Children of three to seven want to do what adults do with a tablet: touch pictures, play spoken lessons and take photographs. A household tablet is too costly and too fragile to hand over. We need a children's learning tablet with a colour touch screen, sound and a camera.

A child holds it in both hands, or uses it flat on a table. The camera must photograph either the child or the room, with the picture upright both ways. The screen must take a fingertip and also a plain, fine point for tracing letters, and whatever point is supplied must stow on the tablet. An adult must be able to change the battery with a tool, without loose small parts. Grip colours must not wear off. Retail editions differ only in face artwork, which must need no new moulds.

Use is indoors, among crumbs and sticky fingers; it need not be watertight. The maker moulds plastic toys and assembles them by hand. Its machines mould one material at a time, in tools without side actions.

| Need | Target or limit |
|---|---|
| Volume | 100,000 a year |
| Overall size | at most 260 x 170 x 32 mm |
| Mass | at most 500 g |
| Picture | at least 85 x 45 mm |
| Play on one charge | 5 hours, camera and sound included |
| Drop onto a hard floor | 0.75 m, still works |
| Toy-safety pull and twist on parts a child can grip | 90 N; 0.45 N m |
| Thumb pressed on the screen | 50 N, no damage |
| Any key, pressed anywhere on its top | at most 3 N |
| Changing the camera's view | one finger, at most 5 N |
| Charging | 5 V USB-C; plug body 12.35 x 6.5 mm |
| Factory cost | at most 25 US dollars |

**Design reasoning**

## What a child does to it

Three loads shape the case. A 500 g tablet falling 0.75 m brings 0.5 x 9.81 x 0.75 = 3.7 J to one corner. A child can hook a finger round the camera and pull with 90 N, or force it round with 0.45 N m. A thumb puts 50 N on the glass. Run time and cost pull the other way, towards a small screen and few bought parts.

## Choosing the layout

| Question | Options | Choice and reason |
|---|---|---|
| Two camera views | two fixed cameras; one that turns | One that turns. Two modules would fit back to back, but the second adds a module, a lead and a socket to the cost. |
| Screen | 7 inch; 4.3 inch | 4.3 inch. A 7 inch picture of 154 x 86 mm has 2.6 times the area to light, and run time is already tight. |
| Touch | capacitive; resistive | Resistive. It feels any plain point, and costs less. |
| Cell | under the main board; beside it | Beside. Underneath, with 3.3 mm of parts on the board, the tablet grows about 4.2 mm, to 32.5 mm, past the 32 mm limit, and the cell blocks the posts that back the screen. |
| Soft edges | moulded onto the shell; separate | Separate, since the machines mould one material at a time. |

The case is 223 x 141 x 27 mm. The round keys sit 86 mm either side of centre, under the thumbs. The shells part 15 mm above the back, on the camera's turning axis. One plane then opens the pivot bearings, the bumper slots and the USB notch, so no mould needs a side action.

## A camera that rolls in the top edge

The camera sits in a barrel 58.2 x 27 x 24 mm. Its farthest corner sweeps 14.2 mm from the axis, and the notch floor lies 15.1 mm away, so 0.9 mm stays clear.

The barrel's two halves carry 10 mm pivots, which lie between the shells. A 90 N pull near one end falls almost wholly on one pivot: 90 / (10 x 2.2) = 4 MPa of bearing pressure in the 2.2 mm wall. A lug stops the barrel at each end of a half turn, so the lead cannot wind up. At 0.45 N m it meets its shoulder with about 450 / 6.4 = 70 N.

An acetal sleeve keyed to one pivot has two fingers whose bumps drop into hollows in the shells. Each finger is 1.4 mm thick and bends 0.6 mm over 12 mm, a strain of 1.5 x 1.4 x 0.6 / 12² = 0.9%. I estimate 30 N mm to leave a seat, or 30 / 12 = 2.5 N at the barrel's surface.

Half a turn also turns the picture over. A magnet in the barrel works a sensor on the main board, and software rights the picture. Strong magnets can badly hurt a child who swallows them, so the barrel's two screws must keep it shut through the drop, pull and twist tests. That is still open.

## Backing the glass

The display lies in a fence with 0.25 mm of play a side. Foam seals its border, and a 0.8 mm steel plate holds it from behind. Screwed only at its ends, 116 mm apart, the plate alone would sag 50 x 116³ / (48 x 200,000 x 2.3) = 3.5 mm under a thumb. Four posts on the rear shell therefore reach it through holes in the main board. The longest bay is then 47 mm, and the same sum gives 0.24 mm, without counting the glass.

## Keys for thumbs that miss the middle

Each cap presses a silicone dome with a carbon pill, which closes contacts on a small board after 1.2 mm. The cap has no other downward stop, so a press at the rim tips it and still drives the dome. The dome should snap at about 2 N. Tabs between deep cheeks keep the round caps and the power cap from turning; the volume cap's shape does this for itself.

## Corners, colours and artwork

Four corner bumpers and one at the bottom stand 6.5 mm out. The corner ones also reach about 2 mm past the camera barrel, so a fall on the top edge lands on them first. A groove cores each from behind, which saves mass and lets it give. The groove must open towards the back, so the corners need two hands, two of each.

Tongues pass through the wall to a rail inside, which links them into closed loops. If one 8 x 3 mm tongue took the whole 90 N, it would see 3.8 MPa.

The right-hand grip is its own blue moulding, with a red trim strip beside it, so the colour runs right through. Artwork is a printed film in a recess; a new edition needs only a new print.

## The back: cell and stylus

The 3,000 mAh cell sits behind a cover with two hooks and two captive screws. The stylus clips into a channel, and a well lets two fingertips under its tail.

The slits beside the stylus clips open into the case, where a child's hairpin could short the main board, grow hot and burn the child. A 0.5 mm PET film therefore lies between them and the board, glued on four ribs of the rear shell that fence the slits in.

## Pieces and how they are made

| Pieces | Material and process | What this asks of the shape |
|---|---|---|
| Shells, grip, cover | ABS, injection moulded | walls near 2 mm, draft, cored bosses |
| Barrel halves, caps, trim, stylus | ABS, injection moulded | barrel halves parted through the pivots; caps hollow; trim pegs heat-staked |
| Bumpers | TPE, injection moulded | parted at mid height, cored |
| Detent sleeve | acetal, injection moulded | drawn along its axis |
| Key domes | silicone, compression moulded | thin conical skirt, pill moulded in |
| Display retainer | galvanised steel, blanked in one stroke | flat, round corners |
| Artwork, slit film, gasket, pads | PET film and foam, die-cut | no thin webs |
| Boards | FR-4, etched, machine-placed | screw holes clear of tracks |

At 100,000 a year, moulds and blanking tools pay for themselves. Display, camera, speaker, cell, magnet, pills, screws and inserts are bought.

## Assembly, mostly face down

1. Stake the trim to the front shell, then screw on the grip from inside.
2. Lay in gasket, display, speaker and retainer.
3. Drop in the caps, and screw down the key boards with their domes.
4. Screw in the main board and plug in the leads fitted so far.
5. Close camera and magnet in the barrel, push on the sleeve, lay it in its bearings and plug in the camera's lead.
6. Press in the bumpers, then screw on the rear shell, with its inserts and slit film already set.
7. Fit cell, cover, stylus and artwork.

## Check against the brief

| Target | Verdict |
|---|---|
| 100,000 a year | Not shown. The processes suit it, but mould cavities, cycle times and hand-assembly time have still to be worked out. |
| 260 x 170 x 32 mm | Met: 235 x 151 x 28.3 mm over bumpers and keys |
| 500 g | To be tested; estimate 450 g |
| Picture 85 x 45 mm | Met: 95.0 x 53.9 mm, in a 97 x 55 mm window |
| 5 hours | To be tested; estimate 5.7 h. With camera and sound I expect only about 3.8 h from a 2,000 mAh cell, so this one holds 3,000 mAh, at more cost and mass: 3.8 x 3,000 / 2,000 = 5.7 h. For lessons alone, at 70% backlight, 11.1 Wh / 1.3 W = 8.5 h, or about 7.5 h after losses. |
| 0.75 m drop | To be tested, above all flat on the face, where no bumper helps |
| 90 N, 0.45 N m | To be tested. The thin trim strip, on seven staked pegs and two trapped tabs, is the piece I trust least. If one 2 mm peg took the whole 90 N, it would see 90 / 3.1 = 29 MPa. The strength of its staked head must be worked out before release, and the pegs thickened if it falls short. |
| 50 N on the screen | To be tested; 0.24 mm worked out |
| Keys, 3 N | To be tested, at the rim too; estimate 2 N |
| Changing the view, 5 N | To be tested; estimate 2.5 N |
| USB-C plug | Plug room met: recess 13 mm wide, at least 7 mm high. Charging to be tested. |
| 25 dollars | Not costed. One camera, a small resistive screen and moulds without side actions serve it. Bought parts, moulding and assembly must be priced and added up before the moulds are ordered. |
| Crumbs, sticky fingers | To be tested. Foam seals the screen, but the keys have 0.3 mm gaps and the speaker 1.4 mm holes. If a key sticks, its gap must change. |

I accept some weak spots. The barrel has about 2° of play in its seats. The angle at which the picture turns over varies with the sensor. The charging socket lies under the left hand, and the front shell may show slight sink marks.

design.py (build123d, millimetres) builds the pieces and their assembly, and ends with product, the parts list, where each made piece names the folder of its shop programs. Its other words: bodies: what moves as one, the first standing still; joins: how the copies of a body hold; joints: a tree, each at 0 in the pose drawn; holds_by: the pair that keeps a setting, or hand, or load; stops: copies that meet at the end of a range; cables: drawn only; order: each copy with the way it comes from, and how far; show: about six seconds of the product at work; bends: pressed aside as the other moves; yearly: how many are made in a year; spec: the ratings, loads, sizes and flows of such a product; turn: leaves its place by turning. Part 1 of 2:

FILE: design.py
"""Children's learning tablet with a swivel camera, lying on its back; its top edge points to +y."""
from functools import cache
from math import atan2, degrees, dist

from build123d import *


# Case
LENGTH, WIDTH = 223, 141
BOW_X, BOW_Y, CORNER = 3.5, 10, 29  # bulge of the short and the long sides; corner radius
THICK, SPLIT = 27, 15  # heights of the face and the parting line
WALL, SIDE, RIB, DRAFT, FINE_DRAFT = 2, 2.2, 1.2, 1.5, 0.5
EDGE, BACK_EDGE = 1.5, 6  # rounds of the face, and of the back
GAP, CUT_GAP = 0.15, 0.3  # play a side, of moulded and of die-cut pieces
LIP, LIP_HEIGHT, LIP_BREAK = 1, 1, 116  # locating lip, broken along the pod and its detent
FENCE = 1.5  # ribs that locate parts
BACK_RIBS_X, BACK_RIBS_Y, BACK_RIB_HEIGHT = (-84, -58, -22, 3, 90), (-50, -12, 16), 5
DECK = THICK - WALL  # floor of the artwork's recess; it runs on under trim and grip
UNDER = DECK - WALL
FRAME, FRAME_R, LOBE_X, LOBE_R, LOBE_BLEND = 22, 8, 92.5, 25, 5  # raised frame, and its lobes round the two big keys
TRIM_X, TRIM_WIDTH, TRIM_PROUD = 86, 3.3, 0.3
TRIM_TABS, TRIM_TAB = (-34, 34), (8, 8, 1.4)
PEG, PEG_TIP, PEG_HEAD = 2, 3, (3.6, 0.85)  # its tip is heat-staked into a head
PEG_ANGLES, PEG_Y = (135, 180, 225), (46, 58)  # along the trim's bow and its legs
NOTCH_WIDTH, NOTCH_Y, NOTCH_R, NOTCH_RIM = 60, 43.3, 7, 3.6
GRILLE, GRILLE_PITCH, GRILLE_HOLE = (-94, 47.2), (3.05, 2.55), 1.4
GRILLE_ROWS = [(3, 0), (4, 0), (5, 0), (6, 0), (6, 0.5), (5, 0.5), (4, 0.5)]  # holes, and shift in pitches

# Display
SCREEN_Y, WINDOW, BEAD, BEAD_HEIGHT = -3, (97, 55), 2.3, 1.3
LCD, LCD_Y, LCD_PLAY = (105.5, 67.2, 4.2), SCREEN_Y - 2.5, 0.25  # stock 4.3 inch module, whose active area lies off centre
RIBBON_GAP = 24  # for its 40-way tail at 0.5 pitch
FILM, FOAM, STEEL, SQUEEZE, FOAM_PAD = 0.5, 2, 0.8, 0.3, (8, 8)
SQUEEZED = FOAM * (1 - SQUEEZE)
LCD_BACK = UNDER - SQUEEZED - LCD[2]
RETAINER_PITCH = (116, 44)
PROP, PROP_HOLE = 5, 7.5  # cross-shaped posts of the rear shell, and their holes in the main board
DISPLAY_PROPS = [(x, LCD_Y + y) for x in (-22, 11) for y in (-16, 16)]

# Keys
KEY_X, KEY_D, KEY_TOP, KEY_CROWN = 86, 18, 28.3, 0.5
POWER, POWER_D = (55.2, 56.8), 11.2
VOLUME, VOLUME_SHAPE, SMALL_KEY_TOP = (75, 54.7), (11.2, 5.4, 13.6), 27.6  # length; heights at its two ends
KEY_BEAD = (1.2, 0.6)  # width and height of the rims round the two small keys
KEY_PLAY, FLANGE, COLLAR, KEY_TAB, STEM = 0.3, 1.2, 1.6, 2.3, (4, 1)
STROKE, PRELOAD = 1.2, 0.4  # the pill on the pads ends the stroke, wherever the cap is pressed
PILL_Z = STROKE + PRELOAD
DOME_BASE, DOME_HEIGHT, DOME_PINS, DOME_PIN, PIN_GRIP, PILL = (16, 10, 1), 4.2, 12, 2, 0.1, (3, 0.5)
SKIRT_R, SKIRT_RISE, SKIRT_WALL = (3, 1.9), 1.8, 0.6  # inside, at foot and top; it snaps at about 2 N and falls by 60%
KEY_BOARD_TOP, KEY_BOARD_THICK = 18, 1.2
KEY_BOARD, KEY_BOARD_HOLES, KEY_BOARD_PADS = (24, 36), [(0, -14), (0, 14)], [(8.5, -11.6), (8.5, -8)]
TOP_BOARD, TOP_BOARD_X, TOP_BOARD_TAB = (46, 13), 3.5, (34, 16)  # it ends short of the camera's lead
TOP_BOARD_HOLES, TOP_BOARD_PADS = [(0, -8), (22.5, 0)], [(6.4, -12), (10, -12), (13.6, -12)]
TOP_KEY_PITCH, KEY_BOARD_BACK = dist(POWER, VOLUME), KEY_BOARD_TOP - KEY_BOARD_THICK

# Camera pod
POD, POD_R, POD_Y = (58.2, 27, 24), 9.5, 58.4
POD_FLAT, POD_TAPER, POD_END_R = 38, 7, 5.5  # the barrel narrows toward its rounded ends
LENS_D, DISH_D, DISH_DEPTH = 4, 9, 2
POD_SCREWS, POD_SEAT = [(-14.5, -7), (14.5, 7)], -5
PIVOT_D, PIVOT_BORE, PIVOT_END, PIVOT_PLAY = 10, 4, 37.5, 0.15
TENON, TENON_PLAY, SLEEVE_X, SLEEVE_LENGTH = (5, 4.4, 4), 0.2, -32.6, 18
FINGER, SLEEVE_WALL, BUMP_LENGTH = 12, 1.4, 3.5  # a finger's length from the hub to where the socket bears
SOCKET_R, BUMP_R, BUMP_RISE, BUMP_PRELOAD = 6, 1.5, 0.4, 0.2  # the pod leaves a seat at about 30 N mm
LUG, LUG_X = (4.5, 8.2, 2.5), 35  # stop lug: length, reach, and thickness on each half of the pod
MAGNET = (6, 5)  # N35, poles along the lens's axis: the main board's sensor lets go at 97 degrees and closes at 84
MAGNET_Y, MAGNET_RIBS = WALL + GAP + (MAGNET[0] - POD[1]) / 2, (7.7, 3.6)  # length and pitch of its nest's ribs
CAMERA, CAMERA_BARREL, CAMERA_LEAD, LEAD_GRIP_X = (8.5, 3.5), (6.5, 2.5), 2, 20
CAMERA_BACK = POD[2] / 2 - DISH_DEPTH - RIB - CAMERA[1] - CAMERA_BARREL[1]
LEAD_CLIPS, LEAD_CLIP = [(42, POD_Y), (41, 35.5), (60, 34.5)], (6, 1.6)  # two for the camera's lead, one for the top keys'; width and slot

# Bumpers
BUMPER_OUT, BUMPER_HEIGHT, BUMPER_END_R, BUMPER_EDGE = 6.5, 14, 9, 5
CORNER_BUMPER_FROM, BOTTOM_BUMPER_LENGTH = (54, 18), 68
TONGUE, TONGUE_INSET, RAIL, RAIL_PLAY = (8, 3), 6, 3, 0.3  # inset from a bumper's ends
TONGUE_GRIP, TONGUE_PLAY = 0.1, 0.4  # the front's slots pinch the tongues, the rear's pass them freely
LEAD_IN = 25  # slope of the faces that guide the rear shell in
GROOVE, GROOVE_DEPTH, GROOVE_INSET = (1.7, 4.2), 11.2, 5  # cores a bumper from behind, between these distances from the case

# Speaker, main board, cell and stylus
SPEAKER_AT, SPEAKER = (-92, 46), (23, 4.4)
SPEAKER_Z = UNDER - 0.5 - SPEAKER[1]  # its cone clears the deck
BOARD_FACE, BOARD_THICK = 12.5, 1.6
BOARD_X, BOARD_Y, BOARD_ARM = (-62, 28.5), (-48, 39), (-108.7, 32)  # the arm carries the socket to the left wall
BOARD_HOLES = [(-102, -11), (-102, 11), (-57, -44.5), (-57, 33.5), (25, -44.5), (25, 33.5)]
USB_Z, USB_SHELL, USB_PLUG = BOARD_FACE - 1.65, (9.6, 4), (13, 7)  # room for a USB Type-C receptacle and plug body
CELL, CELL_X, CELL_PLAY, CELL_Z = (62, 50, 8), 62.5, 0.5, WALL + SQUEEZED  # size 805060, and 2 for its protection board
CELL_PAD, CELL_PAD_Y = (50, 8), (-19, 19)
BAY, BAY_X, BAY_WINDOW = (16, 34, 9.4), 26, (11, 30)  # the bay holds the cell's leads and its side-entry plug
COVER, COVER_X, COVER_DEPTH, COVER_HOLES = (80, 72), 57, 4, [(-22, -31), (22, -31)]
HOOK, HOOK_Z = (10, 3), WALL + 0.1  # the cover's hooks lie opposite its screws
CAPTIVE, CAPTIVE_HEAD, CAPTIVE_NECK, CAPTIVE_THREAD = (3, 12), (5.6, 2.4), 2, 4.5  # DIN 7964, waisted; undone, it has 2 of free travel
KEEPER_HOLE = 2.5  # the thread is driven once through this hole in the cover, which then keeps the screw
INSERT, INSERT_HOLE = (4, 4), 3.8  # heat-set brass insert, M3
STYLUS, STYLUS_AT, NIB, NIB_SPRING, SLIT = (90, 7, 4), (-40, -36, 3), 0.4, 30, 1
FINGER_WELL, FINGER_WELL_X = (16, 32, 8.2), -9  # two fingertips reach under the stylus's tail
SLIT_FILM, SLIT_FILM_AT, SLIT_RIB_Y = (37, 24), (-40, -38.5), -27  # it lies on three of the back's ribs and a short one of its own
PLUGS = {"usb": (-106.35, 0), "display": (0, -43), "camera": (-8, 22), "cell": (23.8, -7), "speaker": (-57, 23),
         "left key": (-57, -26), "right key": (18, 24), "top keys": (9, 24)}

# Thread-forming screws
BIG, SMALL = (2.6, 8), (2.2, 6)
CASE_SCREWS = [(-42, 44), (42, 44), (-42, -57), (42, -57), (-97, -43), (97, -43), (-98, 23), (97, 43)]
GRIP_SCREWS, GRIP_RIB_X = [(99, -28), (103, 0), (99, 28)], 101  # a rib ties their cups along the deck's free edge
CASE_SEAT, GRIP_SEAT, SEAT = 10, 18.1, 1.5  # where the heads bear; thickness under a head
INSERT_TOP = COVER_DEPTH - SEAT + CAPTIVE[1]

# Places of the parts that others are built round
POD_PLACE = Pos(0, POD_Y, SPLIT)
SPEAKER_PLACE = Pos(*SPEAKER_AT) * Rot(Z=45)
KEY_PLACES = [Pos(-KEY_X, 0), Pos(KEY_X, 0) * Rot(Z=180)]
POWER_PLACE = Pos(*POWER) * Rot(Z=-90)
TOP_PLACE = Pos((Vector(POWER) + Vector(VOLUME)) / 2) * Rot(Z=degrees(atan2(VOLUME[1] - POWER[1], VOLUME[0] - POWER[0])))
CORNER_PLACES = [Pos(Z=SPLIT) * Rot(*turn) for turn in ((0, 0, 0), (0, 180, 0), (0, 0, 180), (180, 0, 0))]


def spots(place, points):
    """Points of a part, as they lie in the case."""
    return [tuple((place * Pos(p)).position)[:2] for p in points]


RETAINER_SCREWS = spots(Pos(0, LCD_Y), [p.position for p in GridLocations(*RETAINER_PITCH, 2, 2)])
KEY_SCREWS = [p for place in KEY_PLACES for p in spots(place, KEY_BOARD_HOLES)] + spots(TOP_PLACE, TOP_BOARD_HOLES)
COVER_SCREWS = spots(Pos(X=COVER_X), COVER_HOLES)
PEGS = [*[spots(Pos(X=LOBE_X) * Rot(Z=angle), [(LOBE_R - (TRIM_WIDTH + GAP) / 2, 0)])[0] for angle in PEG_ANGLES],
        *[(TRIM_X + (TRIM_WIDTH + GAP) / 2, way * y) for y in PEG_Y for way in (-1, 1)]]


# Features that several pieces share
def prism(shape, start, end, angle=DRAFT, edge=0):
    """A drafted extrusion that narrows from start to end; edge rounds its far end."""
    with BuildPart() as part:
        with BuildSketch(Plane.XY.offset(start)):
            add(shape)
        extrude(amount=end - start)
        if angle:
            walls = [f for f in faces() if abs(f.normal_at().Z) < 0.5]
            draft(walls, Plane.XY.offset(start), angle if end > start else -angle)
        if edge:
            fillet(edges().group_by(Axis.Z)[-1 if end > start else 0], edge)
    return part.part


def slab(size, at=(0, 0), r=0):
    """A rectangle, with rounded corners if r is given."""
    with BuildSketch() as sketch:
        with Locations(tuple(at)):
            RectangleRounded(*size[:2], r) if r else Rectangle(*size[:2])
    return sketch.sketch


def grown(shape, amount, kind=Kind.ARC):
    with BuildSketch() as sketch:
        add(shape)
        offset(amount=amount, kind=kind)
    return sketch.sketch


def posts(points, d, tip, root):
    """Round bosses or core pins, d across at the tip and wider toward the root."""
    post = prism(disc(d), tip, root, -FINE_DRAFT)
    return Part([Pos(p) * post.solid() for p in points])


def pilots(points, screw, mouth, floor):
    """Cored holes for thread-forming screws."""
    pin = prism(disc(0.8 * screw[0]), mouth, floor, FINE_DRAFT)
    return Part([Pos(p) * pin.solid() for p in points])


def prop(at, top):
    """A cross-shaped post on the rear shell's floor."""
    return prism(slab((PROP, RIB), at) + slab((RIB, PROP), at), top, WALL, -FINE_DRAFT)


def head_rooms(points, screw, seat):
    """Wells for screw heads, open downward."""
    return posts(points, 2 * screw[0] + 0.5, seat, seat - SPLIT)


def well_holes(points, screw, seat):
    """The well for each head, a clearance hole, and a socket for the boss above it."""
    d = screw[0]
    with BuildPart() as part:
        add(head_rooms(points, screw, seat))
        add(posts(points, 2 * d + 2 * GAP, seat + SEAT, seat + 2 * SEAT + 1))
        with Locations(*[(*p, seat) for p in points]):
            Cylinder(d / 2 + GAP, 4 * SEAT)
    return part.part


def outline(inset=0, corner=CORNER):
    """The case at its parting line: four bowed sides and round corners."""
    x, y = LENGTH / 2 - BOW_X, WIDTH / 2 - BOW_Y
    with BuildSketch() as sketch:
        with BuildLine():
            for way in (1, -1):
                ThreePointArc((-x, way * y), (0, way * WIDTH / 2), (x, way * y))
                ThreePointArc((way * x, -y), (way * LENGTH / 2, 0), (way * x, y))
        make_face()
        if inset:
            offset(amount=-inset, kind=Kind.INTERSECTION)
        if corner:
            fillet(vertices(), corner - inset)
    return sketch.sketch


def notch(grow=0):
    """The pod's notch; its floor follows the barrel."""
    with BuildSketch() as sketch:
        with BuildLine():
            floor = Line((0, NOTCH_Y), (POD_FLAT / 2, NOTCH_Y))
            rise = PolarLine(floor @ 1, (NOTCH_WIDTH - POD_FLAT) / 2, POD_TAPER, length_mode=LengthMode.HORIZONTAL)
            Polyline(rise @ 1, (NOTCH_WIDTH / 2, WIDTH), (0, WIDTH))
            mirror(about=Plane.YZ)
        make_face()
        fillet(vertices().group_by(Axis.Y)[1], NOTCH_R)
        fillet([v for v in vertices().group_by(Axis.Y)[0] if abs(v.X) > 1], 6 * NOTCH_R)
        if grow:
            offset(amount=grow)
    return sketch.sketch


def grip_zone(inset=0):
    """All that lies right of the trim's left edge."""
    with BuildSketch() as sketch:
        with Locations((TRIM_X + inset, 0)):
            Rectangle(LENGTH / 4, WIDTH, align=(Align.MIN, Align.CENTER))
        with Locations((LOBE_X, 0)):
            Circle(LOBE_R - inset)
    return sketch.sketch


def recess(grow=0):
    """The artwork's recess, inside the raised frame."""
    with BuildSketch() as sketch:
        add(outline(FRAME - grow, corner=0))
        fillet(vertices().group_by(Axis.X)[0], FRAME_R + grow)
        add(Rot(Z=180) * Pos(X=LOBE_X) * disc(2 * (LOBE_R - grow)), mode=Mode.SUBTRACT)
        fillet([v for v in vertices() if v.X < -TRIM_X and abs(v.Y) < LOBE_R], LOBE_BLEND + grow)
        add(notch(NOTCH_RIM - grow), mode=Mode.SUBTRACT)
    return sketch.sketch


@cache
def upper_room():
    """The inside of the upper half of the case, with the rebate for the rear shell's lip."""
    with BuildPart() as part:
        add(prism(outline(SIDE), SPLIT, DECK, edge=0.5))
        add(prism(outline(SIDE - LIP - GAP) - slab((LIP_BREAK, WIDTH), (0, WIDTH / 2)), SPLIT, SPLIT + LIP_HEIGHT + GAP, 0))
        add(prism(notch(SIDE), SPLIT, THICK, -DRAFT), mode=Mode.SUBTRACT)
    return part.part


def bumper_span(corner, short=0):
    """The stretch of the rim that a corner bumper covers, or the bottom one."""
    if corner:
        return slab((LENGTH, LENGTH), [v + short + LENGTH / 2 for v in CORNER_BUMPER_FROM])
    return slab((BOTTOM_BUMPER_LENGTH - 2 * short, WIDTH / 2), (0, -WIDTH / 2))


@cache
def tongue_places(corner):
    """Frames on the outside of the wall, with y pointing out of the case."""
    line, places = Wire((outline().wire() & bumper_span(corner, TONGUE_INSET).face()).edges()), []
    for t in (0, 1 / 2, 1) if corner else (0, 1 / 3, 2 / 3, 1):
        along = line % t if (line @ t).cross(line % t).Z < 0 else -(line % t)
        places.append(Plane(line @ t, x_dir=along).location)
    return places


@cache
def wall_openings(play=-TONGUE_GRIP):
    """Slots for the bumpers' tongues and bearings for the pod's pivots, half in each shell."""
    with BuildPart() as part:
        with Locations(*[c * t for c in CORNER_PLACES for t in tongue_places(True)], *[Pos(Z=SPLIT) * t for t in tongue_places(False)]):
            Box(TONGUE[0] + 2 * play, 3 * SIDE, TONGUE[1])
        with Locations(POD_PLACE):
            Cylinder(PIVOT_D / 2 + PIVOT_PLAY, NOTCH_WIDTH + 2 * SIDE + 1, rotation=(0, 90, 0))
    return part.part


def cross_rib(x, end):
    """A rib square to the pod's axis, from the parting line to the inside of a shell."""
    return prism(slab((FENCE, 22), (x, POD_Y + 2)), SPLIT, end, -FINE_DRAFT)


def detent_socket(end):
    """Half of the socket that the sleeve's bumps ride in, with its hollow, and a rib that keeps the sleeve on."""
    with BuildPart() as part:
        add(cross_rib(SLEEVE_X - TENON[2] - FINGER, end))
        with BuildSketch(Plane.YZ.offset(SLEEVE_X)):
            with Locations((POD_Y, SPLIT)):
                Circle(SOCKET_R)
                with GridLocations(0, 2 * (SOCKET_R + BUMP_RISE - BUMP_R), 1, 2):
                    Circle(BUMP_R)
        extrude(amount=-SLEEVE_LENGTH, mode=Mode.SUBTRACT)
        add(cross_rib(SLEEVE_X - SLEEVE_LENGTH - FENCE / 2 - 2 * GAP, end))
    return part.part


def volume_shape():
    length, low, high = VOLUME_SHAPE
    with BuildSketch() as sketch:
        Polygon((-length / 2, -low / 2), (length / 2, -high / 2), (length / 2, high / 2), (-length / 2, low / 2), align=None)
        fillet(vertices(), 1)
    return sketch.sketch


def disc(d):
    with BuildSketch() as sketch:
        Circle(d / 2)
    return sketch.sketch


def key_holes():
    """The four guide holes: left, right, power, volume."""
    keys = [((-KEY_X, 0), disc(KEY_D)), ((KEY_X, 0), disc(KEY_D)), (POWER, disc(POWER_D)), (VOLUME, volume_shape())]
    return [Pos(at) * grown(shape, KEY_PLAY) for at, shape in keys]


def window_opening():
    return prism(slab(WINDOW, (0, SCREEN_Y), 0.8), UNDER, THICK, -3)


@cache
def front_body():
    """The front shell before it is hollowed."""
    with BuildPart() as part:
        with BuildSketch() as plan:
            add(outline())
            add(notch(), mode=Mode.SUBTRACT)
            fillet(vertices().group_by(Axis.Y)[-1], 2.2)
        add(prism(plan.sketch, SPLIT, THICK))
        add(prism(recess(), DECK, THICK, -10), mode=Mode.SUBTRACT)
        fillet(edges().group_by(Axis.Z)[-1], EDGE)
        add(prism(grip_zone(), SPLIT, THICK, -FINE_DRAFT) - prism(outline(SIDE + GAP), SPLIT, DECK, edge=0.5), mode=Mode.SUBTRACT)
    return part.part


def grip_cups():
    """Sockets in the deck for the grip's bosses."""
    return posts(GRIP_SCREWS, 2 * SMALL[0] + 2 * GAP, GRIP_SEAT + SEAT, DECK)


def key_cheeks(d):
    """Two ribs beside a round cap's tab, nearly down to the board, so that the tab can't leave them"""
    with BuildPart() as part:
        with Locations((d / 2 + FLANGE + KEY_PLAY + KEY_TAB / 2 + 0.1, 0)), GridLocations(0, 2 * (RIB + KEY_PLAY), 1, 2):
            add(prism(slab((KEY_TAB, RIB)), KEY_BOARD_TOP + KEY_PLAY, DECK, -FINE_DRAFT))
    return part.part


def lead_clip(at):
    """A fork that pinches a lead at the height of the pod's axis"""
    with BuildPart() as part:
        add(prism(slab((RIB, LEAD_CLIP[0]), at), SPLIT - 2.5, DECK, -FINE_DRAFT))
        add(prism(slab((2 * RIB, LEAD_CLIP[1]), at), SPLIT + CAMERA_LEAD / 2, SPLIT - 2.5, -4), mode=Mode.SUBTRACT)
    return part.part

def make_front_shell():
    holes = key_holes()
    with BuildPart() as inside:  # what hangs from the face
        for collar in (grown(holes[0], COLLAR), grown(holes[2], COLLAR), grown(holes[3], COLLAR) + slab((12, 6), (TRIM_X - 6, VOLUME[1] + 9))):
            add(prism(collar, UNDER, THICK, 0))
        add([*[place * key_cheeks(KEY_D) for place in KEY_PLACES], POWER_PLACE * key_cheeks(POWER_D), *map(lead_clip, LEAD_CLIPS)])
        with Locations(SPEAKER_PLACE):
            add(prism(disc(SPEAKER[0] + 2 * (GAP + FENCE)), SPEAKER_Z + 2, THICK, -FINE_DRAFT))
            add(prism(disc(SPEAKER[0] + 2 * GAP), SPEAKER_Z + 2, SPEAKER_Z + SPEAKER[1], 0), mode=Mode.SUBTRACT)
            add(prism(disc(SPEAKER[0] - 1), SPEAKER_Z + 2, DECK, 0), mode=Mode.SUBTRACT)
        add(prism(recess(WALL) + grip_zone(-WALL), UNDER, THICK, 0))
        with BuildSketch(mode=Mode.PRIVATE) as fence:
            add(slab([v + 2 * (LCD_PLAY + FENCE) for v in LCD], (0, LCD_Y)))
            add(slab([v + 2 * LCD_PLAY for v in LCD], (0, LCD_Y)), mode=Mode.SUBTRACT)
            add(slab((RIBBON_GAP, LCD[1]), (0, LCD_Y - LCD[1] / 2)), mode=Mode.SUBTRACT)
        add(prism(fence.sketch, UNDER, LCD_BACK + GAP, FINE_DRAFT))
        bosses = [(CASE_SCREWS, BIG, CASE_SEAT + SEAT), (BOARD_HOLES, BIG, BOARD_FACE + BOARD_THICK),
                  (RETAINER_SCREWS, SMALL, LCD_BACK), (KEY_SCREWS, SMALL, KEY_BOARD_TOP)]
        add(posts(GRIP_SCREWS, 2 * SMALL[0] + 3, GRIP_SEAT, UNDER))
        add(prism(slab((FENCE, dist(*GRIP_SCREWS[::2])), (GRIP_RIB_X, 0)), UNDER, GRIP_SEAT + 1, FINE_DRAFT))
        add(detent_socket(THICK))
        add(cross_rib(LUG_X, THICK))
        with Locations(POD_PLACE * Pos(X=LUG_X)):  # the two shoulders that stop the lug
            Cylinder(PIVOT_D / 2 + 0.5, 3, rotation=(0, 90, 0), mode=Mode.SUBTRACT)
            with Locations((0, LUG[1] + KEY_PLAY)):
                Box(3, 3 * LUG[1], 2 * LUG[2], align=(Align.CENTER, Align.MAX, Align.CENTER), mode=Mode.SUBTRACT)
    room = upper_room() - inside.part
    with BuildPart() as part:
        add(front_body())
        add(room, mode=Mode.SUBTRACT)
        # Bead and window round the screen
        add(prism(slab([v + 2 * BEAD for v in WINDOW], (0, SCREEN_Y), 3), DECK, DECK + BEAD_HEIGHT, 5))
        add(window_opening(), mode=Mode.SUBTRACT)
        crest = edges().filter_by_position(Axis.Z, DECK + BEAD_HEIGHT - 0.01, DECK + BEAD_HEIGHT + 0.01)
        fillet([e for e in crest if abs(e.center().X) < WINDOW[0] / 2 + BEAD and abs(e.center().Y) < WINDOW[1] / 2 + 6], 0.7)
        # Key holes, the small ones in raised rims
        for hole in holes[2:]:
            add(prism(grown(hole, KEY_BEAD[0]), THICK, THICK + KEY_BEAD[1], 5))
        for hole in holes:
            add(prism(hole, UNDER, THICK + KEY_BEAD[1], FINE_DRAFT), mode=Mode.SUBTRACT)
        fillet(edges().group_by(Axis.Z)[-1], 0.5)
        # Speaker grille
        with BuildSketch(Plane.XY.offset(THICK)):
            for row, (count, shift) in enumerate(GRILLE_ROWS):
                with Locations((GRILLE[0] + shift * GRILLE_PITCH[0], GRILLE[1] + (row - 3) * GRILLE_PITCH[1])):
                    with GridLocations(GRILLE_PITCH[0], 0, count, 1):
                        Circle(GRILLE_HOLE / 2)
        extrude(amount=-WALL, mode=Mode.SUBTRACT)
        # Bosses, cups for the grip, and windows and holes for the trim's tabs and pegs
        for points, screw, tip in bosses:
            for high in (False, True):
                if some := [p for p in points if room.is_inside((*p, DECK - 1)) == high]:
                    root = DECK if high else UNDER
                    add(posts(some, 2 * screw[0], tip, root))
                    add(pilots(some, screw, tip, root + 0.8), mode=Mode.SUBTRACT)
        add(grip_cups(), mode=Mode.SUBTRACT)
        with Locations(*[(*p, GRIP_SEAT) for p in GRIP_SCREWS]):
            Cylinder(SMALL[0] / 2 + GAP, 4 * SEAT, mode=Mode.SUBTRACT)
        add(prism(grown(trim_tabs(), GAP), UNDER, DECK, 0), mode=Mode.SUBTRACT)
        add(posts(PEGS, PEG + 0.2, DECK, UNDER), mode=Mode.SUBTRACT)
        add(wall_openings(), mode=Mode.SUBTRACT)
        # A tongue closes the rear shell's notch over the USB receptacle
        tongue = slab((SIDE - LIP, USB_SHELL[0] - 2 * GAP), ((SIDE + LIP - LENGTH) / 2 + 0.1, 0))
        add(prism(tongue, SPLIT, BOARD_FACE + GAP, FINE_DRAFT))
        add(prism(tongue + Pos(X=-LIP / 2) * tongue, SPLIT, SPLIT + LIP_HEIGHT + GAP, 0))
    return part.part


def trim_tabs():
    with BuildSketch() as sketch:
        with Locations(*[(TRIM_X + 0.8, y) for y in TRIM_TABS]):
            Rectangle(*TRIM_TAB[:2], align=(Align.MIN, Align.CENTER))
    return sketch.sketch


@cache
def trim_body():
    with BuildPart() as part:
        add(prism(grip_zone(GAP), SPLIT, THICK + TRIM_PROUD, FINE_DRAFT))
        add(prism(grip_zone(TRIM_WIDTH), SPLIT, THICK + TRIM_PROUD, -FINE_DRAFT), mode=Mode.SUBTRACT)
        add(prism(outline(), SPLIT, THICK + TRIM_PROUD), mode=Mode.INTERSECT)
        split(bisect_by=Plane.YZ.offset(TRIM_X + TRIM_WIDTH + 1), keep=Keep.BOTTOM)
        fillet(edges().group_by(Axis.Z)[-1], 0.8)
    return part.part


def make_trim_strip(staked=True):
    with BuildPart() as part:
        add(trim_body())
        add(upper_room(), mode=Mode.SUBTRACT)
        add(prism(trim_tabs(), DECK, DECK - TRIM_TAB[2], 0))  # trapped under the grip
        with Locations(*PEGS):  # pegs through the deck, as staked or as moulded
            add(prism(disc(PEG), DECK, UNDER - (0 if staked else PEG_TIP), FINE_DRAFT))
            if staked:
                add(prism(disc(PEG_HEAD[0]), UNDER, UNDER - PEG_HEAD[1], 0))
    return part.part


@cache
def grip_body():
    with BuildPart() as part:
        add(prism(outline(), SPLIT, THICK, edge=EDGE))
        add(prism(grip_zone(TRIM_WIDTH + GAP), SPLIT, THICK + 1, FINE_DRAFT), mode=Mode.INTERSECT)
        fillet([e for e in edges(Select.NEW) if e.center().Z > THICK - EDGE], 0.5)
    return part.part


def make_grip_panel():
    with BuildPart() as part:
        add(grip_body())
        add(upper_room(), mode=Mode.SUBTRACT)
        add(prism(key_holes()[1], UNDER, THICK, FINE_DRAFT), mode=Mode.SUBTRACT)
        add(posts(GRIP_SCREWS, 2 * SMALL[0], GRIP_SEAT + SEAT, DECK))
        add(pilots(GRIP_SCREWS, SMALL, GRIP_SEAT + SEAT, DECK + 0.6), mode=Mode.SUBTRACT)
        add(wall_openings(), mode=Mode.SUBTRACT)
    return part.part


@cache
def rear_body():
    """The rear shell before it is hollowed"""
    with BuildPart() as part:
        add(prism(outline(), SPLIT, 0, edge=BACK_EDGE))
        add(prism(notch(), SPLIT, 0, -DRAFT), mode=Mode.SUBTRACT)
        fillet([e for e in part.edges(Select.NEW) if e.center().Z < SPLIT - 1 and e.center().Y < WIDTH / 2], 2.2)
    return part.part


def stylus_channel(grow=0):
    """The channel in the back, with a well for two fingertips near the tail"""
    x, y, z = STYLUS_AT
    with BuildPart() as part:
        add(prism(slab((STYLUS[0] + 1 + 2 * grow, STYLUS[1] + 2 * (GAP + grow)), (x, y), 2 + grow), z + STYLUS[2] / 2 + GAP + grow, 0, -FINE_DRAFT))
        add(prism(slab([v + 2 * grow for v in FINGER_WELL], (FINGER_WELL_X, y), 5 + grow), FINGER_WELL[2] + grow, 0, -FINE_DRAFT))
    return part.part


def cell_pocket(grow=0):
    """The pocket for the cell with the bay for its plug, and the recess for its cover"""
    with BuildPart() as part:
        add(prism(slab([v + 2 * (CELL_PLAY + grow) for v in CELL], (CELL_X, 0), 1 + grow), CELL_Z + CELL[2] + grow, 0, -FINE_DRAFT))
        add(prism(slab([v + 2 * grow for v in BAY], (BAY_X, 0), 1 + grow), BAY[2] + grow, 0, -FINE_DRAFT))  # lower, as it runs under the board
        add(prism(slab([v + 2 * (GAP + grow) for v in COVER], (COVER_X, 0), 4 + grow), COVER_DEPTH + grow, 0, -DRAFT))
    return part.part


def cover_screw_rooms():
    """Room for each cover screw's thread, up to the insert"""
    return posts(COVER_SCREWS, CAPTIVE[0] + 2 * GAP, INSERT_TOP - INSERT[1], COVER_DEPTH)


def cover_hooks(start, end, angle, play=0):
    """The cover's two hooks, from the middle of its rim outward; or the room for them"""
    reach = WALL / 2 + HOOK[1] + play
    with BuildPart() as part:
        with Locations(*[(x, (COVER[1] - WALL + reach) / 2) for x, _ in COVER_HOLES]):
            add(prism(slab((HOOK[0] + 2 * play, reach)), start, end, angle))
    return part.part


def usb_recess():
    """Room for the plug's body in the left wall"""
    return prism(slab((2 * (SIDE - 1), USB_PLUG[0]), (-LENGTH / 2, 0)), USB_Z - USB_PLUG[1] / 2, SPLIT, -DRAFT)


def nib_slits():
    """A slit over each of the stylus's nibs, which lets its wall spring and frees it in the mould"""
    x, y, z = STYLUS_AT
    with BuildPart() as part:
        with GridLocations(0, STYLUS[1] - 0.1, 1, 2):
            add(prism(slab((NIB_SPRING, SLIT), (x, y)), z - 1.9, z + STYLUS[2] + WALL, -FINE_DRAFT))
    return part.part


def make_rear_shell():
    """Back, cell pocket and stylus channel"""
    x, y, z = STYLUS_AT
    with BuildPart() as room:
        add(prism(outline(SIDE), SPLIT, WALL, edge=BACK_EDGE - SIDE))
        add(prism(notch(SIDE), SPLIT, 0, -DRAFT), mode=Mode.SUBTRACT)
        with BuildSketch(mode=Mode.PRIVATE) as ribs:
            with Locations(*[(0, at) for at in BACK_RIBS_Y]):
                Rectangle(LENGTH, RIB)
            with Locations(*[(at, 0) for at in BACK_RIBS_X]):
                Rectangle(RIB, WIDTH)
            add(slab((SLIT_FILM[0] - RIB, RIB), (SLIT_FILM_AT[0], SLIT_RIB_Y)))
        add(prism(ribs.sketch, WALL, WALL + BACK_RIB_HEIGHT, FINE_DRAFT), mode=Mode.SUBTRACT)
        add([cell_pocket(WALL), stylus_channel(FENCE), detent_socket(WALL)], mode=Mode.SUBTRACT)
        add(posts(CASE_SCREWS, 2 * BIG[0] + 3.5, CASE_SEAT + 2 * SEAT, WALL), mode=Mode.SUBTRACT)
        add(posts(COVER_SCREWS, INSERT[0] + 2 * WALL, INSERT_TOP, COVER_DEPTH), mode=Mode.SUBTRACT)
    with BuildPart() as part:
        add(rear_body())
        add(room.part, mode=Mode.SUBTRACT)
        with BuildSketch(Plane.XY.offset(SPLIT)):
            add(outline(SIDE - LIP))
            add(outline(SIDE), mode=Mode.SUBTRACT)
            add(slab((LIP_BREAK, WIDTH), (0, WIDTH / 2)), mode=Mode.SUBTRACT)
        extrude(amount=LIP_HEIGHT)
        # Props behind the display's retainer, the power key and the speaker's pad
        add([*[prop(at, LCD_BACK - STEEL) for at in DISPLAY_PROPS], prop(POWER, KEY_BOARD_BACK), prop(SPEAKER_AT, SPEAKER_Z - SQUEEZED)])
        add([cell_pocket(), stylus_channel(), well_holes(CASE_SCREWS, BIG, CASE_SEAT), wall_openings(TONGUE_PLAY)], mode=Mode.SUBTRACT)
        # Seats for the cover's inserts, and windows for its hooks
        add([cover_screw_rooms(), posts(COVER_SCREWS, INSERT_HOLE, INSERT_TOP - INSERT[1], INSERT_TOP)], mode=Mode.SUBTRACT)
        add(Pos(X=COVER_X) * cover_hooks(WALL, COVER_DEPTH + WALL, -FINE_DRAFT, CUT_GAP), mode=Mode.SUBTRACT)
        # A window leads from the bay to the cell's socket on the board
        add(prism(slab(BAY_WINDOW, (PLUGS["cell"][0], 0), 1), BAY[2], SPLIT, 0), mode=Mode.SUBTRACT)
        # Nibs that hold the stylus, on strips of wall that slits set free
        add(nib_slits(), mode=Mode.SUBTRACT)
        with GridLocations(0, STYLUS[1] + 2 * (GAP + FENCE) + SLIT, 1, 2):
            add(prism(slab((NIB_SPRING, SLIT), (x, y)), 0, WALL, 0), mode=Mode.SUBTRACT)
        with BuildSketch(Plane.YZ.offset(x)):
            for way in (-1, 1):
                wall, tip = y + way * (STYLUS[1] / 2 + 0.6), y + way * (STYLUS[1] / 2 - NIB)
                Polygon(*[(wall, z - 2.9), (wall, z - 1.1), (tip, z - 1.9), (tip, z - 2.3)][::way], align=None)
        extrude(amount=3, both=True)
        # USB Type-C port
        add(usb_recess(), mode=Mode.SUBTRACT)
        add(prism(slab((3 * SIDE, USB_SHELL[0]), (-LENGTH / 2, 0)), USB_Z - USB_SHELL[1] / 2, SPLIT + LIP_HEIGHT, -FINE_DRAFT), mode=Mode.SUBTRACT)
    return part.part


def make_battery_cover():
    """A shallow tray with two hooks, and two counterbored pads for its captive screws"""
    with BuildPart() as part:
        add(prism(slab(COVER, r=4), 0, COVER_DEPTH))
        add(prism(slab([v - 2 * WALL for v in COVER], r=2), COVER_DEPTH, WALL, 0), mode=Mode.SUBTRACT)
        add(cover_hooks(HOOK_Z, COVER_DEPTH, DRAFT))
        add(posts(COVER_HOLES, 3 * CAPTIVE[0], COVER_DEPTH, WALL))
        add([head_rooms(COVER_HOLES, CAPTIVE, COVER_DEPTH - SEAT), posts(COVER_HOLES, KEEPER_HOLE, 0, COVER_DEPTH)], mode=Mode.SUBTRACT)
    return part.part


def make_stylus():
    """A flattened rod with a blunt point"""
    length, wide, thick = STYLUS
    with BuildPart() as part:
        with BuildSketch():
            Polygon((-length / 2, 0), (length / 2, 0), (length / 2, wide / 2), (14 - length / 2, wide / 2), (-length / 2, 1.1), align=None)
            fillet(vertices().group_by(Axis.Y)[1], 1)
            fillet(vertices().group_by(Axis.Y)[-1].sort_by(Axis.X)[-1], 2)
        revolve(axis=Axis.X)
        Box(length, wide, thick, mode=Mode.INTERSECT)
    return part.part


def bumper_groove(corner):
    """The groove that cores a bumper from behind"""
    with BuildSketch() as plan:
        add(outline(-GROOVE[1]))
        add(outline(-GROOVE[0]), mode=Mode.SUBTRACT)
        add(bumper_span(corner, GROOVE_INSET), mode=Mode.INTERSECT)
        ends = bumper_span(corner, GROOVE_INSET).wire()
        fillet([v for v in vertices() if ends.distance_to(v) < 0.01], 1.1)
    return prism(plan.sketch, -BUMPER_HEIGHT / 2, GROOVE_DEPTH - BUMPER_HEIGHT / 2, FINE_DRAFT, edge=0.8)


def bumper(corner):
    with BuildPart() as part:
        with BuildSketch(mode=Mode.PRIVATE) as plan:
            add(outline(-BUMPER_OUT))
            add(bumper_span(corner), mode=Mode.INTERSECT)
            ends = bumper_span(corner).wire()
            fillet([v for v in vertices() if ends.distance_to(v) < 0.01 and not outline().face().is_inside(v)], BUMPER_END_R)
        add(prism(plan.sketch, 0, BUMPER_HEIGHT / 2, edge=BUMPER_EDGE))
        add(prism(outline(), 0, BUMPER_HEIGHT / 2, -FINE_DRAFT), mode=Mode.SUBTRACT)
        with BuildSketch():  # tongues through the wall
            with Locations(*tongue_places(corner)), Locations((0, 0.5)):
                Rectangle(TONGUE[0], SIDE + RAIL, align=(Align.CENTER, Align.MAX))
        extrude(amount=TONGUE[1] / 2)
        mirror(about=Plane.XY)
        with BuildSketch(mode=Mode.PRIVATE) as rail:  # it links the tongues into closed loops behind the wall
            add(outline(SIDE + RAIL_PLAY))
            add(outline(SIDE + RAIL_PLAY + RAIL), mode=Mode.SUBTRACT)
            add(bumper_span(corner), mode=Mode.INTERSECT)
        add([prism(rail.sketch, 0, TONGUE[1] / 2, 0), prism(rail.sketch, 0, -TONGUE[1] / 2, LEAD_IN)])
        add([bumper_groove(corner), prism(outline(), 1.2 - BUMPER_HEIGHT / 2, -BUMPER_HEIGHT / 2, -LEAD_IN)], mode=Mode.SUBTRACT)
    return part.part


def make_corner_bumper():
    return bumper(True)


def make_mirrored_corner_bumper():
    return mirror(bumper(True), about=Plane.YZ)


def make_bottom_bumper():
    return bumper(False)


def make_artwork_panel():
    with BuildPart() as part:
        with BuildSketch():
            add(recess(-CUT_GAP))
            add(grip_zone(-GAP), mode=Mode.SUBTRACT)
            fillet([v for v in vertices() if v.X > TRIM_X - 1 or v.Y > NOTCH_Y + 3], 0.5)
            add(slab([v + 2 * (BEAD + CUT_GAP) for v in WINDOW], (0, SCREEN_Y), 3 + CUT_GAP), mode=Mode.SUBTRACT)
        extrude(amount=FILM)
    return part.part


def cap_room(shape, top):
    return prism(grown(shape, -RIB, Kind.INTERSECTION), -FLANGE, top - UNDER - 1.5, FINE_DRAFT, edge=0.4)


def cap(shape, top, crown=0, keyed=True):
    """A hollow key cap on z = 0, the top of its flange. Only its stem bears on the dome, so it may tip as it is pressed."""
    height, board = top - UNDER, KEY_BOARD_TOP - UNDER
    with BuildPart() as part:
        add(prism(shape, 0, height + crown, FINE_DRAFT))
        if crown:
            radius = (KEY_D / 2) ** 2 / (2 * crown)
            with Locations((0, 0, height - radius)):
                Sphere(radius, mode=Mode.INTERSECT)
        fillet([e for e in faces().sort_by(Axis.Z)[-1].edges() if e.is_closed and e.length > 1 or not crown], 1.2 if crown else 0.8)
        add(prism(grown(shape, FLANGE), 0, -FLANGE, 0))  # all below the face
        if keyed:
            add(prism(slab((2 * KEY_TAB, RIB), (shape.bounding_box().max.X + FLANGE, 0)), 0, -FLANGE, 0))
        add(cap_room(shape, top - crown), mode=Mode.SUBTRACT)
        chamfer(faces().sort_by(Axis.Z)[0].inner_wires()[0].edges(), 0.7)  # clears the dome's skirt
        add(prism(slab(STEM) + slab(STEM[::-1]), board + DOME_HEIGHT - PRELOAD, height - 1, -FINE_DRAFT))
    return part.part


def make_round_cap():
    return cap(disc(KEY_D), KEY_TOP, KEY_CROWN)


def make_power_cap():
    return cap(disc(POWER_D), SMALL_KEY_TOP)


def make_volume_cap():
    return cap(volume_shape(), SMALL_KEY_TOP, keyed=False)

def dome_room():
    """The hollow under the skirt, and the groove that lets its air out."""
    with BuildPart() as part:
        with BuildSketch(Plane.XZ):
            Polygon((0, 0), (SKIRT_R[0], 0), (SKIRT_R[0], DOME_BASE[2]), (SKIRT_R[1], DOME_BASE[2] + SKIRT_RISE),
                    (SKIRT_R[1] - 0.2, PILL_Z + 0.3), (0, PILL_Z + 0.3), align=None)
        revolve(axis=Axis.Z)
        add(prism(slab((1, DOME_BASE[1])), 0, 0.3, 0))
    return part.part


def make_key_dome():
    """Base, conical skirt and crown, with two pointed pins that push into the board"""
    foot, crown = (r + SKIRT_WALL for r in SKIRT_R)
    with BuildPart() as part:
        add(prism(slab(DOME_BASE, r=1), 0, DOME_BASE[2], 0))
        with BuildSketch(Plane.XZ):
            Polygon((0, DOME_BASE[2]), (foot, DOME_BASE[2]), (crown, DOME_BASE[2] + SKIRT_RISE), (crown, DOME_HEIGHT), (0, DOME_HEIGHT), align=None)
        revolve(axis=Axis.Z)
        add(dome_room(), mode=Mode.SUBTRACT)
        add(Pos(Z=PILL_Z) * make_carbon_pill(), mode=Mode.SUBTRACT)
        with GridLocations(DOME_PINS, 0, 2, 1):
            add(prism(disc(DOME_PIN + PIN_GRIP), 0, -KEY_BOARD_THICK, 0))
            add(prism(disc(DOME_PIN + PIN_GRIP), -KEY_BOARD_THICK, -KEY_BOARD_THICK - 1, 25))
    return part.part


def make_carbon_pill():
    return prism(disc(PILL[0]), 0, PILL[1], 0)


@cache
def pod_body(inset=0):
    """The pod's barrel about the x axis; its ends are drafted from the parting line."""
    section, end = slab((POD[2] - 2 * inset, POD[1] - 2 * inset), r=POD_R - inset), POD[0] / 2 - inset
    with BuildPart() as part:
        add(prism(section, 0, POD_FLAT / 2, 0))
        add(prism(section, POD_FLAT / 2, end + 1, POD_TAPER))
        split(bisect_by=Plane.YZ)
        split(bisect_by=Plane.XY.offset(end).rotated((0, 1, 0)), keep=Keep.BOTTOM)
        fillet([e for e in faces().sort_by(Axis.Z)[-1].edges() if e.center().X > 0.1], POD_END_R - inset)
        fillet([e for e in edges().filter_by_position(Axis.Z, POD_FLAT / 2 - 0.01, POD_FLAT / 2 + 0.01) if e.center().X > 0.1], 40)
        mirror(about=Plane.YZ)
        mirror(about=Plane.XY)
    return Rot(Y=90) * part.part


def pod_room():
    """The inside of the pod and of its pivots"""
    with BuildPart() as part:
        add(pod_body(WALL))
        with BuildSketch(Plane.YZ.offset(PIVOT_END)):
            Circle(PIVOT_BORE / 2)
        extrude(amount=SLEEVE_X + WALL - PIVOT_END)
    return part.part


def pod_shell(keep):
    """One half of the pod: thrust collars, a hollow pivot for the cable with the stop lug, and a keyed one for the sleeve."""
    with BuildPart() as part:
        add(pod_body())
        with BuildSketch(Plane.YZ):  # pivots
            Circle(PIVOT_D / 2 + 1)
        extrude(amount=NOTCH_WIDTH / 2 - GAP, both=True)
        with BuildSketch(Plane.YZ.offset(SLEEVE_X)):
            Circle(PIVOT_D / 2)
        extrude(amount=PIVOT_END - SLEEVE_X)
        with BuildSketch(Plane.YZ.offset(SLEEVE_X)):
            Rectangle(*TENON[:2])
        extrude(amount=-TENON[2])
        with BuildSketch(Plane.YZ.offset(LUG_X)):  # the lug's two halves press on each other at a stop, and share its load
            Rectangle(LUG[1], 2 * LUG[2], align=(Align.MIN, Align.CENTER))
            Circle(LUG[1], mode=Mode.INTERSECT)
        extrude(amount=LUG[0] / 2, both=True)
        add(pod_room(), mode=Mode.SUBTRACT)
        split(bisect_by=Plane.XY, keep=keep)
    return part.part


def lens_dish():
    top = POD[2] / 2
    with BuildPart() as part:
        with BuildSketch(Plane.XZ):
            Polygon((0, 0), (LENS_D / 2, 0), (LENS_D / 2, top - DISH_DEPTH), (DISH_D / 2, top),
                    (DISH_D, top), (DISH_D, top + 1), (0, top + 1), align=None)
            fillet(vertices().filter_by(lambda v: abs(v.X - DISH_D / 2) < 0.01), 2)
        revolve(axis=Axis.Z)
    return part.part


def lead_grip(end):
    """Half of a rib that pinches the camera's lead, so that its twist never reaches the module"""
    with BuildPart() as part:
        add(prism(slab((RIB, 6), (LEAD_GRIP_X, 0)), 0, end, -FINE_DRAFT))
        with Locations((LEAD_GRIP_X, 0, 0)):
            Cylinder(CAMERA_LEAD / 2 - GAP, 2 * RIB, rotation=(0, 90, 0), mode=Mode.SUBTRACT)
    return part.part


def magnet_nest(end):
    """Half of the magnet's nest: two ribs that cradle its rim and back one pole"""
    with BuildPart() as part:
        with Locations((0, MAGNET_Y)), GridLocations(MAGNET_RIBS[1], 0, 2, 1):
            add(prism(slab((RIB, MAGNET_RIBS[0])), 0, end, -FINE_DRAFT))
        with Locations((0, MAGNET_Y)):
            Cylinder(MAGNET[0] / 2 + GAP, MAGNET[1] + GAP, mode=Mode.SUBTRACT)
    return part.part


def make_pod_front():
    roof, shoulder = POD[2] / 2 - WALL, POD[2] / 2 - DISH_DEPTH - RIB
    with BuildPart() as inside:  # camera nest and bosses
        add(prism(slab([CAMERA[0] + 2 * (GAP + RIB)] * 2), CAMERA_BACK + 1, roof + 1, -FINE_DRAFT))
        add(prism(slab([CAMERA[0] + 2 * GAP] * 2), shoulder, 0, -FINE_DRAFT), mode=Mode.SUBTRACT)
        add([lead_grip(roof + 1), magnet_nest(roof + 1)])
        add(posts(POD_SCREWS, 2 * SMALL[0], POD_SEAT + SEAT, roof))
        add(pilots(POD_SCREWS, SMALL, POD_SEAT + SEAT, roof - 0.5), mode=Mode.SUBTRACT)
    with BuildPart() as part:
        add(pod_shell(Keep.TOP))
        add(inside.part & pod_body(WALL / 2))
        add(lens_dish(), mode=Mode.SUBTRACT)
    return part.part


def make_pod_back():
    floor = WALL - POD[2] / 2
    with BuildPart() as inside:  # screw wells, and a cross that backs the camera's pad
        add(posts(POD_SCREWS, 2 * SMALL[0] + 3, POD_SEAT + 2 * SEAT, floor - 1))
        add(prism(slab((7, RIB)) + slab((RIB, 7)), CAMERA_BACK - SQUEEZED, floor - 1, -FINE_DRAFT))
        add([lead_grip(floor - 1), magnet_nest(floor - 1)])
    with BuildPart() as part:
        add(pod_shell(Keep.BOTTOM))
        add(inside.part & pod_body(WALL / 2))
        add(well_holes(POD_SCREWS, SMALL, POD_SEAT), mode=Mode.SUBTRACT)
    return part.part


def sleeve_room():
    """The sleeve's bore, and the slot that parts its fingers"""
    bore = [v + TENON_PLAY for v in TENON]
    with BuildPart() as part:
        add(prism(slab((2 * SOCKET_R, bore[1])), SLEEVE_LENGTH, 0, -FINE_DRAFT))
        split(bisect_by=Plane.XY.offset(SLEEVE_LENGTH - TENON[2]), keep=Keep.BOTTOM)
        add(prism(slab(bore), SLEEVE_LENGTH, 0, -FINE_DRAFT))
    return part.part


def make_detent_sleeve():
    """A keyed hub and two straight fingers along the axis, whose bumps let go alike either way"""
    reach = SOCKET_R + BUMP_RISE + BUMP_PRELOAD
    with BuildSketch() as bumps:
        SlotOverall(2 * reach, 2 * BUMP_R, rotation=90)
    with BuildPart() as part:
        add(prism(slab([v + TENON_PLAY + 2 * SLEEVE_WALL for v in TENON], r=0.3), SLEEVE_LENGTH, 0, -FINE_DRAFT))
        add(prism(bumps.sketch, 0, BUMP_LENGTH, FINE_DRAFT))
        add(sleeve_room(), mode=Mode.SUBTRACT)
    return part.part


def make_display_gasket():
    """A foam frame on the display's dead border"""
    with BuildPart() as part:
        with BuildSketch():
            add(slab(LCD, r=1))
            add(slab([v + 2 * CUT_GAP for v in WINDOW], (0, SCREEN_Y - LCD_Y), 1), mode=Mode.SUBTRACT)
        extrude(amount=FOAM)
    return part.part


def make_cell_pad():
    """A foam strip under an edge of the cell, near a screw of the cover; the middle is free to swell"""
    return prism(slab(CELL_PAD, r=2), 0, FOAM, 0)


def make_foam_pad():
    """Foam tape, sticky on both sides, that keeps the camera or the speaker on its seat"""
    return prism(slab(FOAM_PAD, r=1), 0, FOAM, 0)


def make_slit_film():
    """A film that keeps a pin, pushed through the slits beside the stylus, off the main board"""
    return prism(slab(SLIT_FILM, r=1), 0, FILM, 0)


def make_display_retainer():
    """A steel plate, screwed at its ends and propped from behind"""
    with BuildPart() as part:
        with BuildSketch():
            RectangleRounded(RETAINER_PITCH[0] + 10, RETAINER_PITCH[1] + 10, 4)
            with GridLocations(*RETAINER_PITCH, 2, 2):
                Circle(SMALL[0] / 2 + GAP, mode=Mode.SUBTRACT)
        extrude(amount=STEEL)
    return part.part


def key_board(plan, holes, keys):
    with BuildPart() as part:
        add(prism(plan, 0, KEY_BOARD_THICK, 0))
        with Locations(*holes):
            Hole(SMALL[0] / 2 + GAP)
        with Locations(*keys), GridLocations(DOME_PINS, 0, 2, 1):
            Hole(DOME_PIN / 2)
    return part.part


def make_key_board():
    """Comb contacts for one round key"""
    return key_board(slab(KEY_BOARD, r=3), KEY_BOARD_HOLES, [(0, 0)])


def make_top_key_board():
    """Comb contacts for power and volume, and a tab for the leads"""
    with BuildSketch() as plan:
        with Locations((TOP_BOARD_X, 0)):
            RectangleRounded(*TOP_BOARD, 4)
            add(slab(TOP_BOARD_TAB, (0, -TOP_BOARD[1] / 2), 2))
        fillet(vertices().filter_by(lambda v: abs(abs(v.X - TOP_BOARD_X) - TOP_BOARD_TAB[0] / 2) + abs(v.Y + TOP_BOARD[1] / 2) < 0.01), 1)
    return key_board(plan.sketch, TOP_BOARD_HOLES, [(way * TOP_KEY_PITCH / 2, 0) for way in (-1, 1)])


def make_main_board():
    """The bare board, parts side up; it is fitted turned over about x"""
    with BuildPart() as part:
        with BuildSketch():
            add(slab((BOARD_X[1] - BOARD_X[0], BOARD_Y[1] - BOARD_Y[0]), (sum(BOARD_X) / 2, -sum(BOARD_Y) / 2)))
            with Locations((BOARD_ARM[0], 0)):
                Rectangle(-BOARD_ARM[0], BOARD_ARM[1], align=(Align.MIN, Align.CENTER))
            fillet(vertices(), 3)
            with Locations(*[(x, -y) for x, y in BOARD_HOLES]):
                Circle(BIG[0] / 2 + GAP, mode=Mode.SUBTRACT)
            with Locations(*[(x, -y) for x, y in DISPLAY_PROPS]):
                Circle(PROP_HOLE / 2, mode=Mode.SUBTRACT)
        extrude(amount=BOARD_THICK)
    return part.part


# Bought parts, by their outer sizes only
def make_display():
    return prism(slab(LCD), 0, LCD[2], 0)


def make_camera():
    with BuildPart() as part:
        add(prism(slab([CAMERA[0]] * 2), 0, CAMERA[1], 0))
        add(prism(disc(CAMERA_BARREL[0]), CAMERA[1], CAMERA[1] + CAMERA_BARREL[1], 0))
        add(prism(disc(LENS_D - 0.4), CAMERA[1], CAMERA[1] + CAMERA_BARREL[1] + 1, 0, edge=0.8))
    return part.part


def make_speaker():
    with BuildPart() as part:
        add(prism(disc(SPEAKER[0]), SPEAKER[1] / 2, SPEAKER[1], 0))
        add(prism(disc(SPEAKER[0] * 0.6), 0, SPEAKER[1] / 2, 0))
    return part.part


def make_cell():
    return prism(slab(CELL, r=2), 0, CELL[2], 0)


def make_screw(d, length):
    """A pan-head screw for plastics with a cross recess; the head bears on z = 0."""
    with BuildPart() as part:
        with BuildSketch(Plane.XZ):
            Polygon((0, -length), (0.1 * d, -length), (d / 2, 0.8 * d - length), (d / 2, 0),
                    (0.95 * d, 0), (0.95 * d, 0.48 * d), (0.63 * d, 0.83 * d), (0, 0.83 * d), align=None)
        revolve(axis=Axis.Z)
        with Locations((0, 0, 0.83 * d)), PolarLocations(0, 2, angular_range=180):
            Box(d, 0.2 * d, 0.8 * d, mode=Mode.SUBTRACT)
    return part.part


def make_cover_screw():
    """A captive screw: a cross-recessed pan head, a plain neck and a short thread; the head bears on z = 0."""
    (d, length), (head, high) = CAPTIVE, CAPTIVE_HEAD
    with BuildPart() as part:
        add(prism(disc(head), 0, high, 0, edge=1))
        add(prism(disc(CAPTIVE_NECK), 0, -length, 0))
        add(prism(disc(d), CAPTIVE_THREAD - length, -length, 0))
        with Locations((0, 0, high)), PolarLocations(0, 2, angular_range=180):
            Box(d, 0.2 * d, d, mode=Mode.SUBTRACT)
    return part.part


def make_insert():
    return prism(disc(INSERT[0]) - disc(CAPTIVE[0]), 0, -INSERT[1], 0)


def make_magnet():
    return prism(disc(MAGNET[0]), 0, MAGNET[1], 0)


def from_behind(points, z):
    return [Location((*p, z), (180, 0, 0)) for p in points]


DOME_PLACES = [Pos(Z=KEY_BOARD_TOP) * p for p in (*KEY_PLACES, *[TOP_PLACE * Pos(X=way * TOP_KEY_PITCH / 2) for way in (-1, 1)])]

if __name__ == "__main__":
    big, small = make_screw(*BIG), make_screw(*SMALL)
    corner_bumper, mirrored_bumper = make_corner_bumper(), make_mirrored_corner_bumper()
    round_cap, dome, pill, board = make_round_cap(), make_key_dome(), make_carbon_pill(), make_key_board()
    assembly = Compound(children=[
        Location() * make_front_shell(),  # Front shell-1
        Location() * make_rear_shell(),  # Rear shell-1
        Location() * make_grip_panel(),  # Grip panel-1
        Location() * make_trim_strip(),  # Trim strip-1
        Pos(Z=DECK) * make_artwork_panel(),  # Artwork panel-1
        *[place * corner_bumper for place in CORNER_PLACES[::2]],  # Corner bumper
        *[place * mirrored_bumper for place in CORNER_PLACES[::2]],  # Mirrored corner bumper
        Pos(Z=SPLIT) * make_bottom_bumper(),  # Bottom bumper-1
        *[Pos(Z=UNDER) * place * round_cap for place in KEY_PLACES],  # Round cap
        Pos(Z=UNDER) * POWER_PLACE * make_power_cap(),  # Power cap-1
        Pos(*VOLUME, UNDER) * make_volume_cap(),  # Volume cap-1
        *[place * dome for place in DOME_PLACES],  # Key dome
        *[place * Pos(Z=PILL_Z) * pill for place in DOME_PLACES],  # Carbon pill
        *[Pos(Z=KEY_BOARD_BACK) * place * board for place in KEY_PLACES],  # Key board
        Pos(Z=KEY_BOARD_BACK) * TOP_PLACE * make_top_key_board(),  # Top key board-1
        POD_PLACE * make_pod_front(),  # Pod front-1
        POD_PLACE * make_pod_back(),  # Pod back-1
        POD_PLACE * Pos(Z=CAMERA_BACK) * make_camera(),  # Camera module-1
        POD_PLACE * Pos(0, MAGNET_Y, -MAGNET[1] / 2) * make_magnet(),  # Magnet-1
        POD_PLACE * Plane.YZ.offset(SLEEVE_X - SLEEVE_LENGTH).location * make_detent_sleeve(),  # Detent sleeve-1
        Pos(0, LCD_Y, UNDER - FOAM) * make_display_gasket(),  # Display gasket-1
        Pos(0, LCD_Y, LCD_BACK) * make_display(),  # Display-1
        Pos(0, LCD_Y, LCD_BACK - STEEL) * make_display_retainer(),  # Display retainer-1
        Pos(Z=SPEAKER_Z) * SPEAKER_PLACE * make_speaker(),  # Speaker-1
        *[Pos(Z=z - FOAM) * place * make_foam_pad() for z, place in ((CAMERA_BACK, POD_PLACE), (SPEAKER_Z, SPEAKER_PLACE))],  # Foam pad
        Pos(Z=BOARD_FACE + BOARD_THICK) * Rot(X=180) * make_main_board(),  # Main board-1
        Pos(CELL_X, 0, CELL_Z) * make_cell(),  # Cell-1
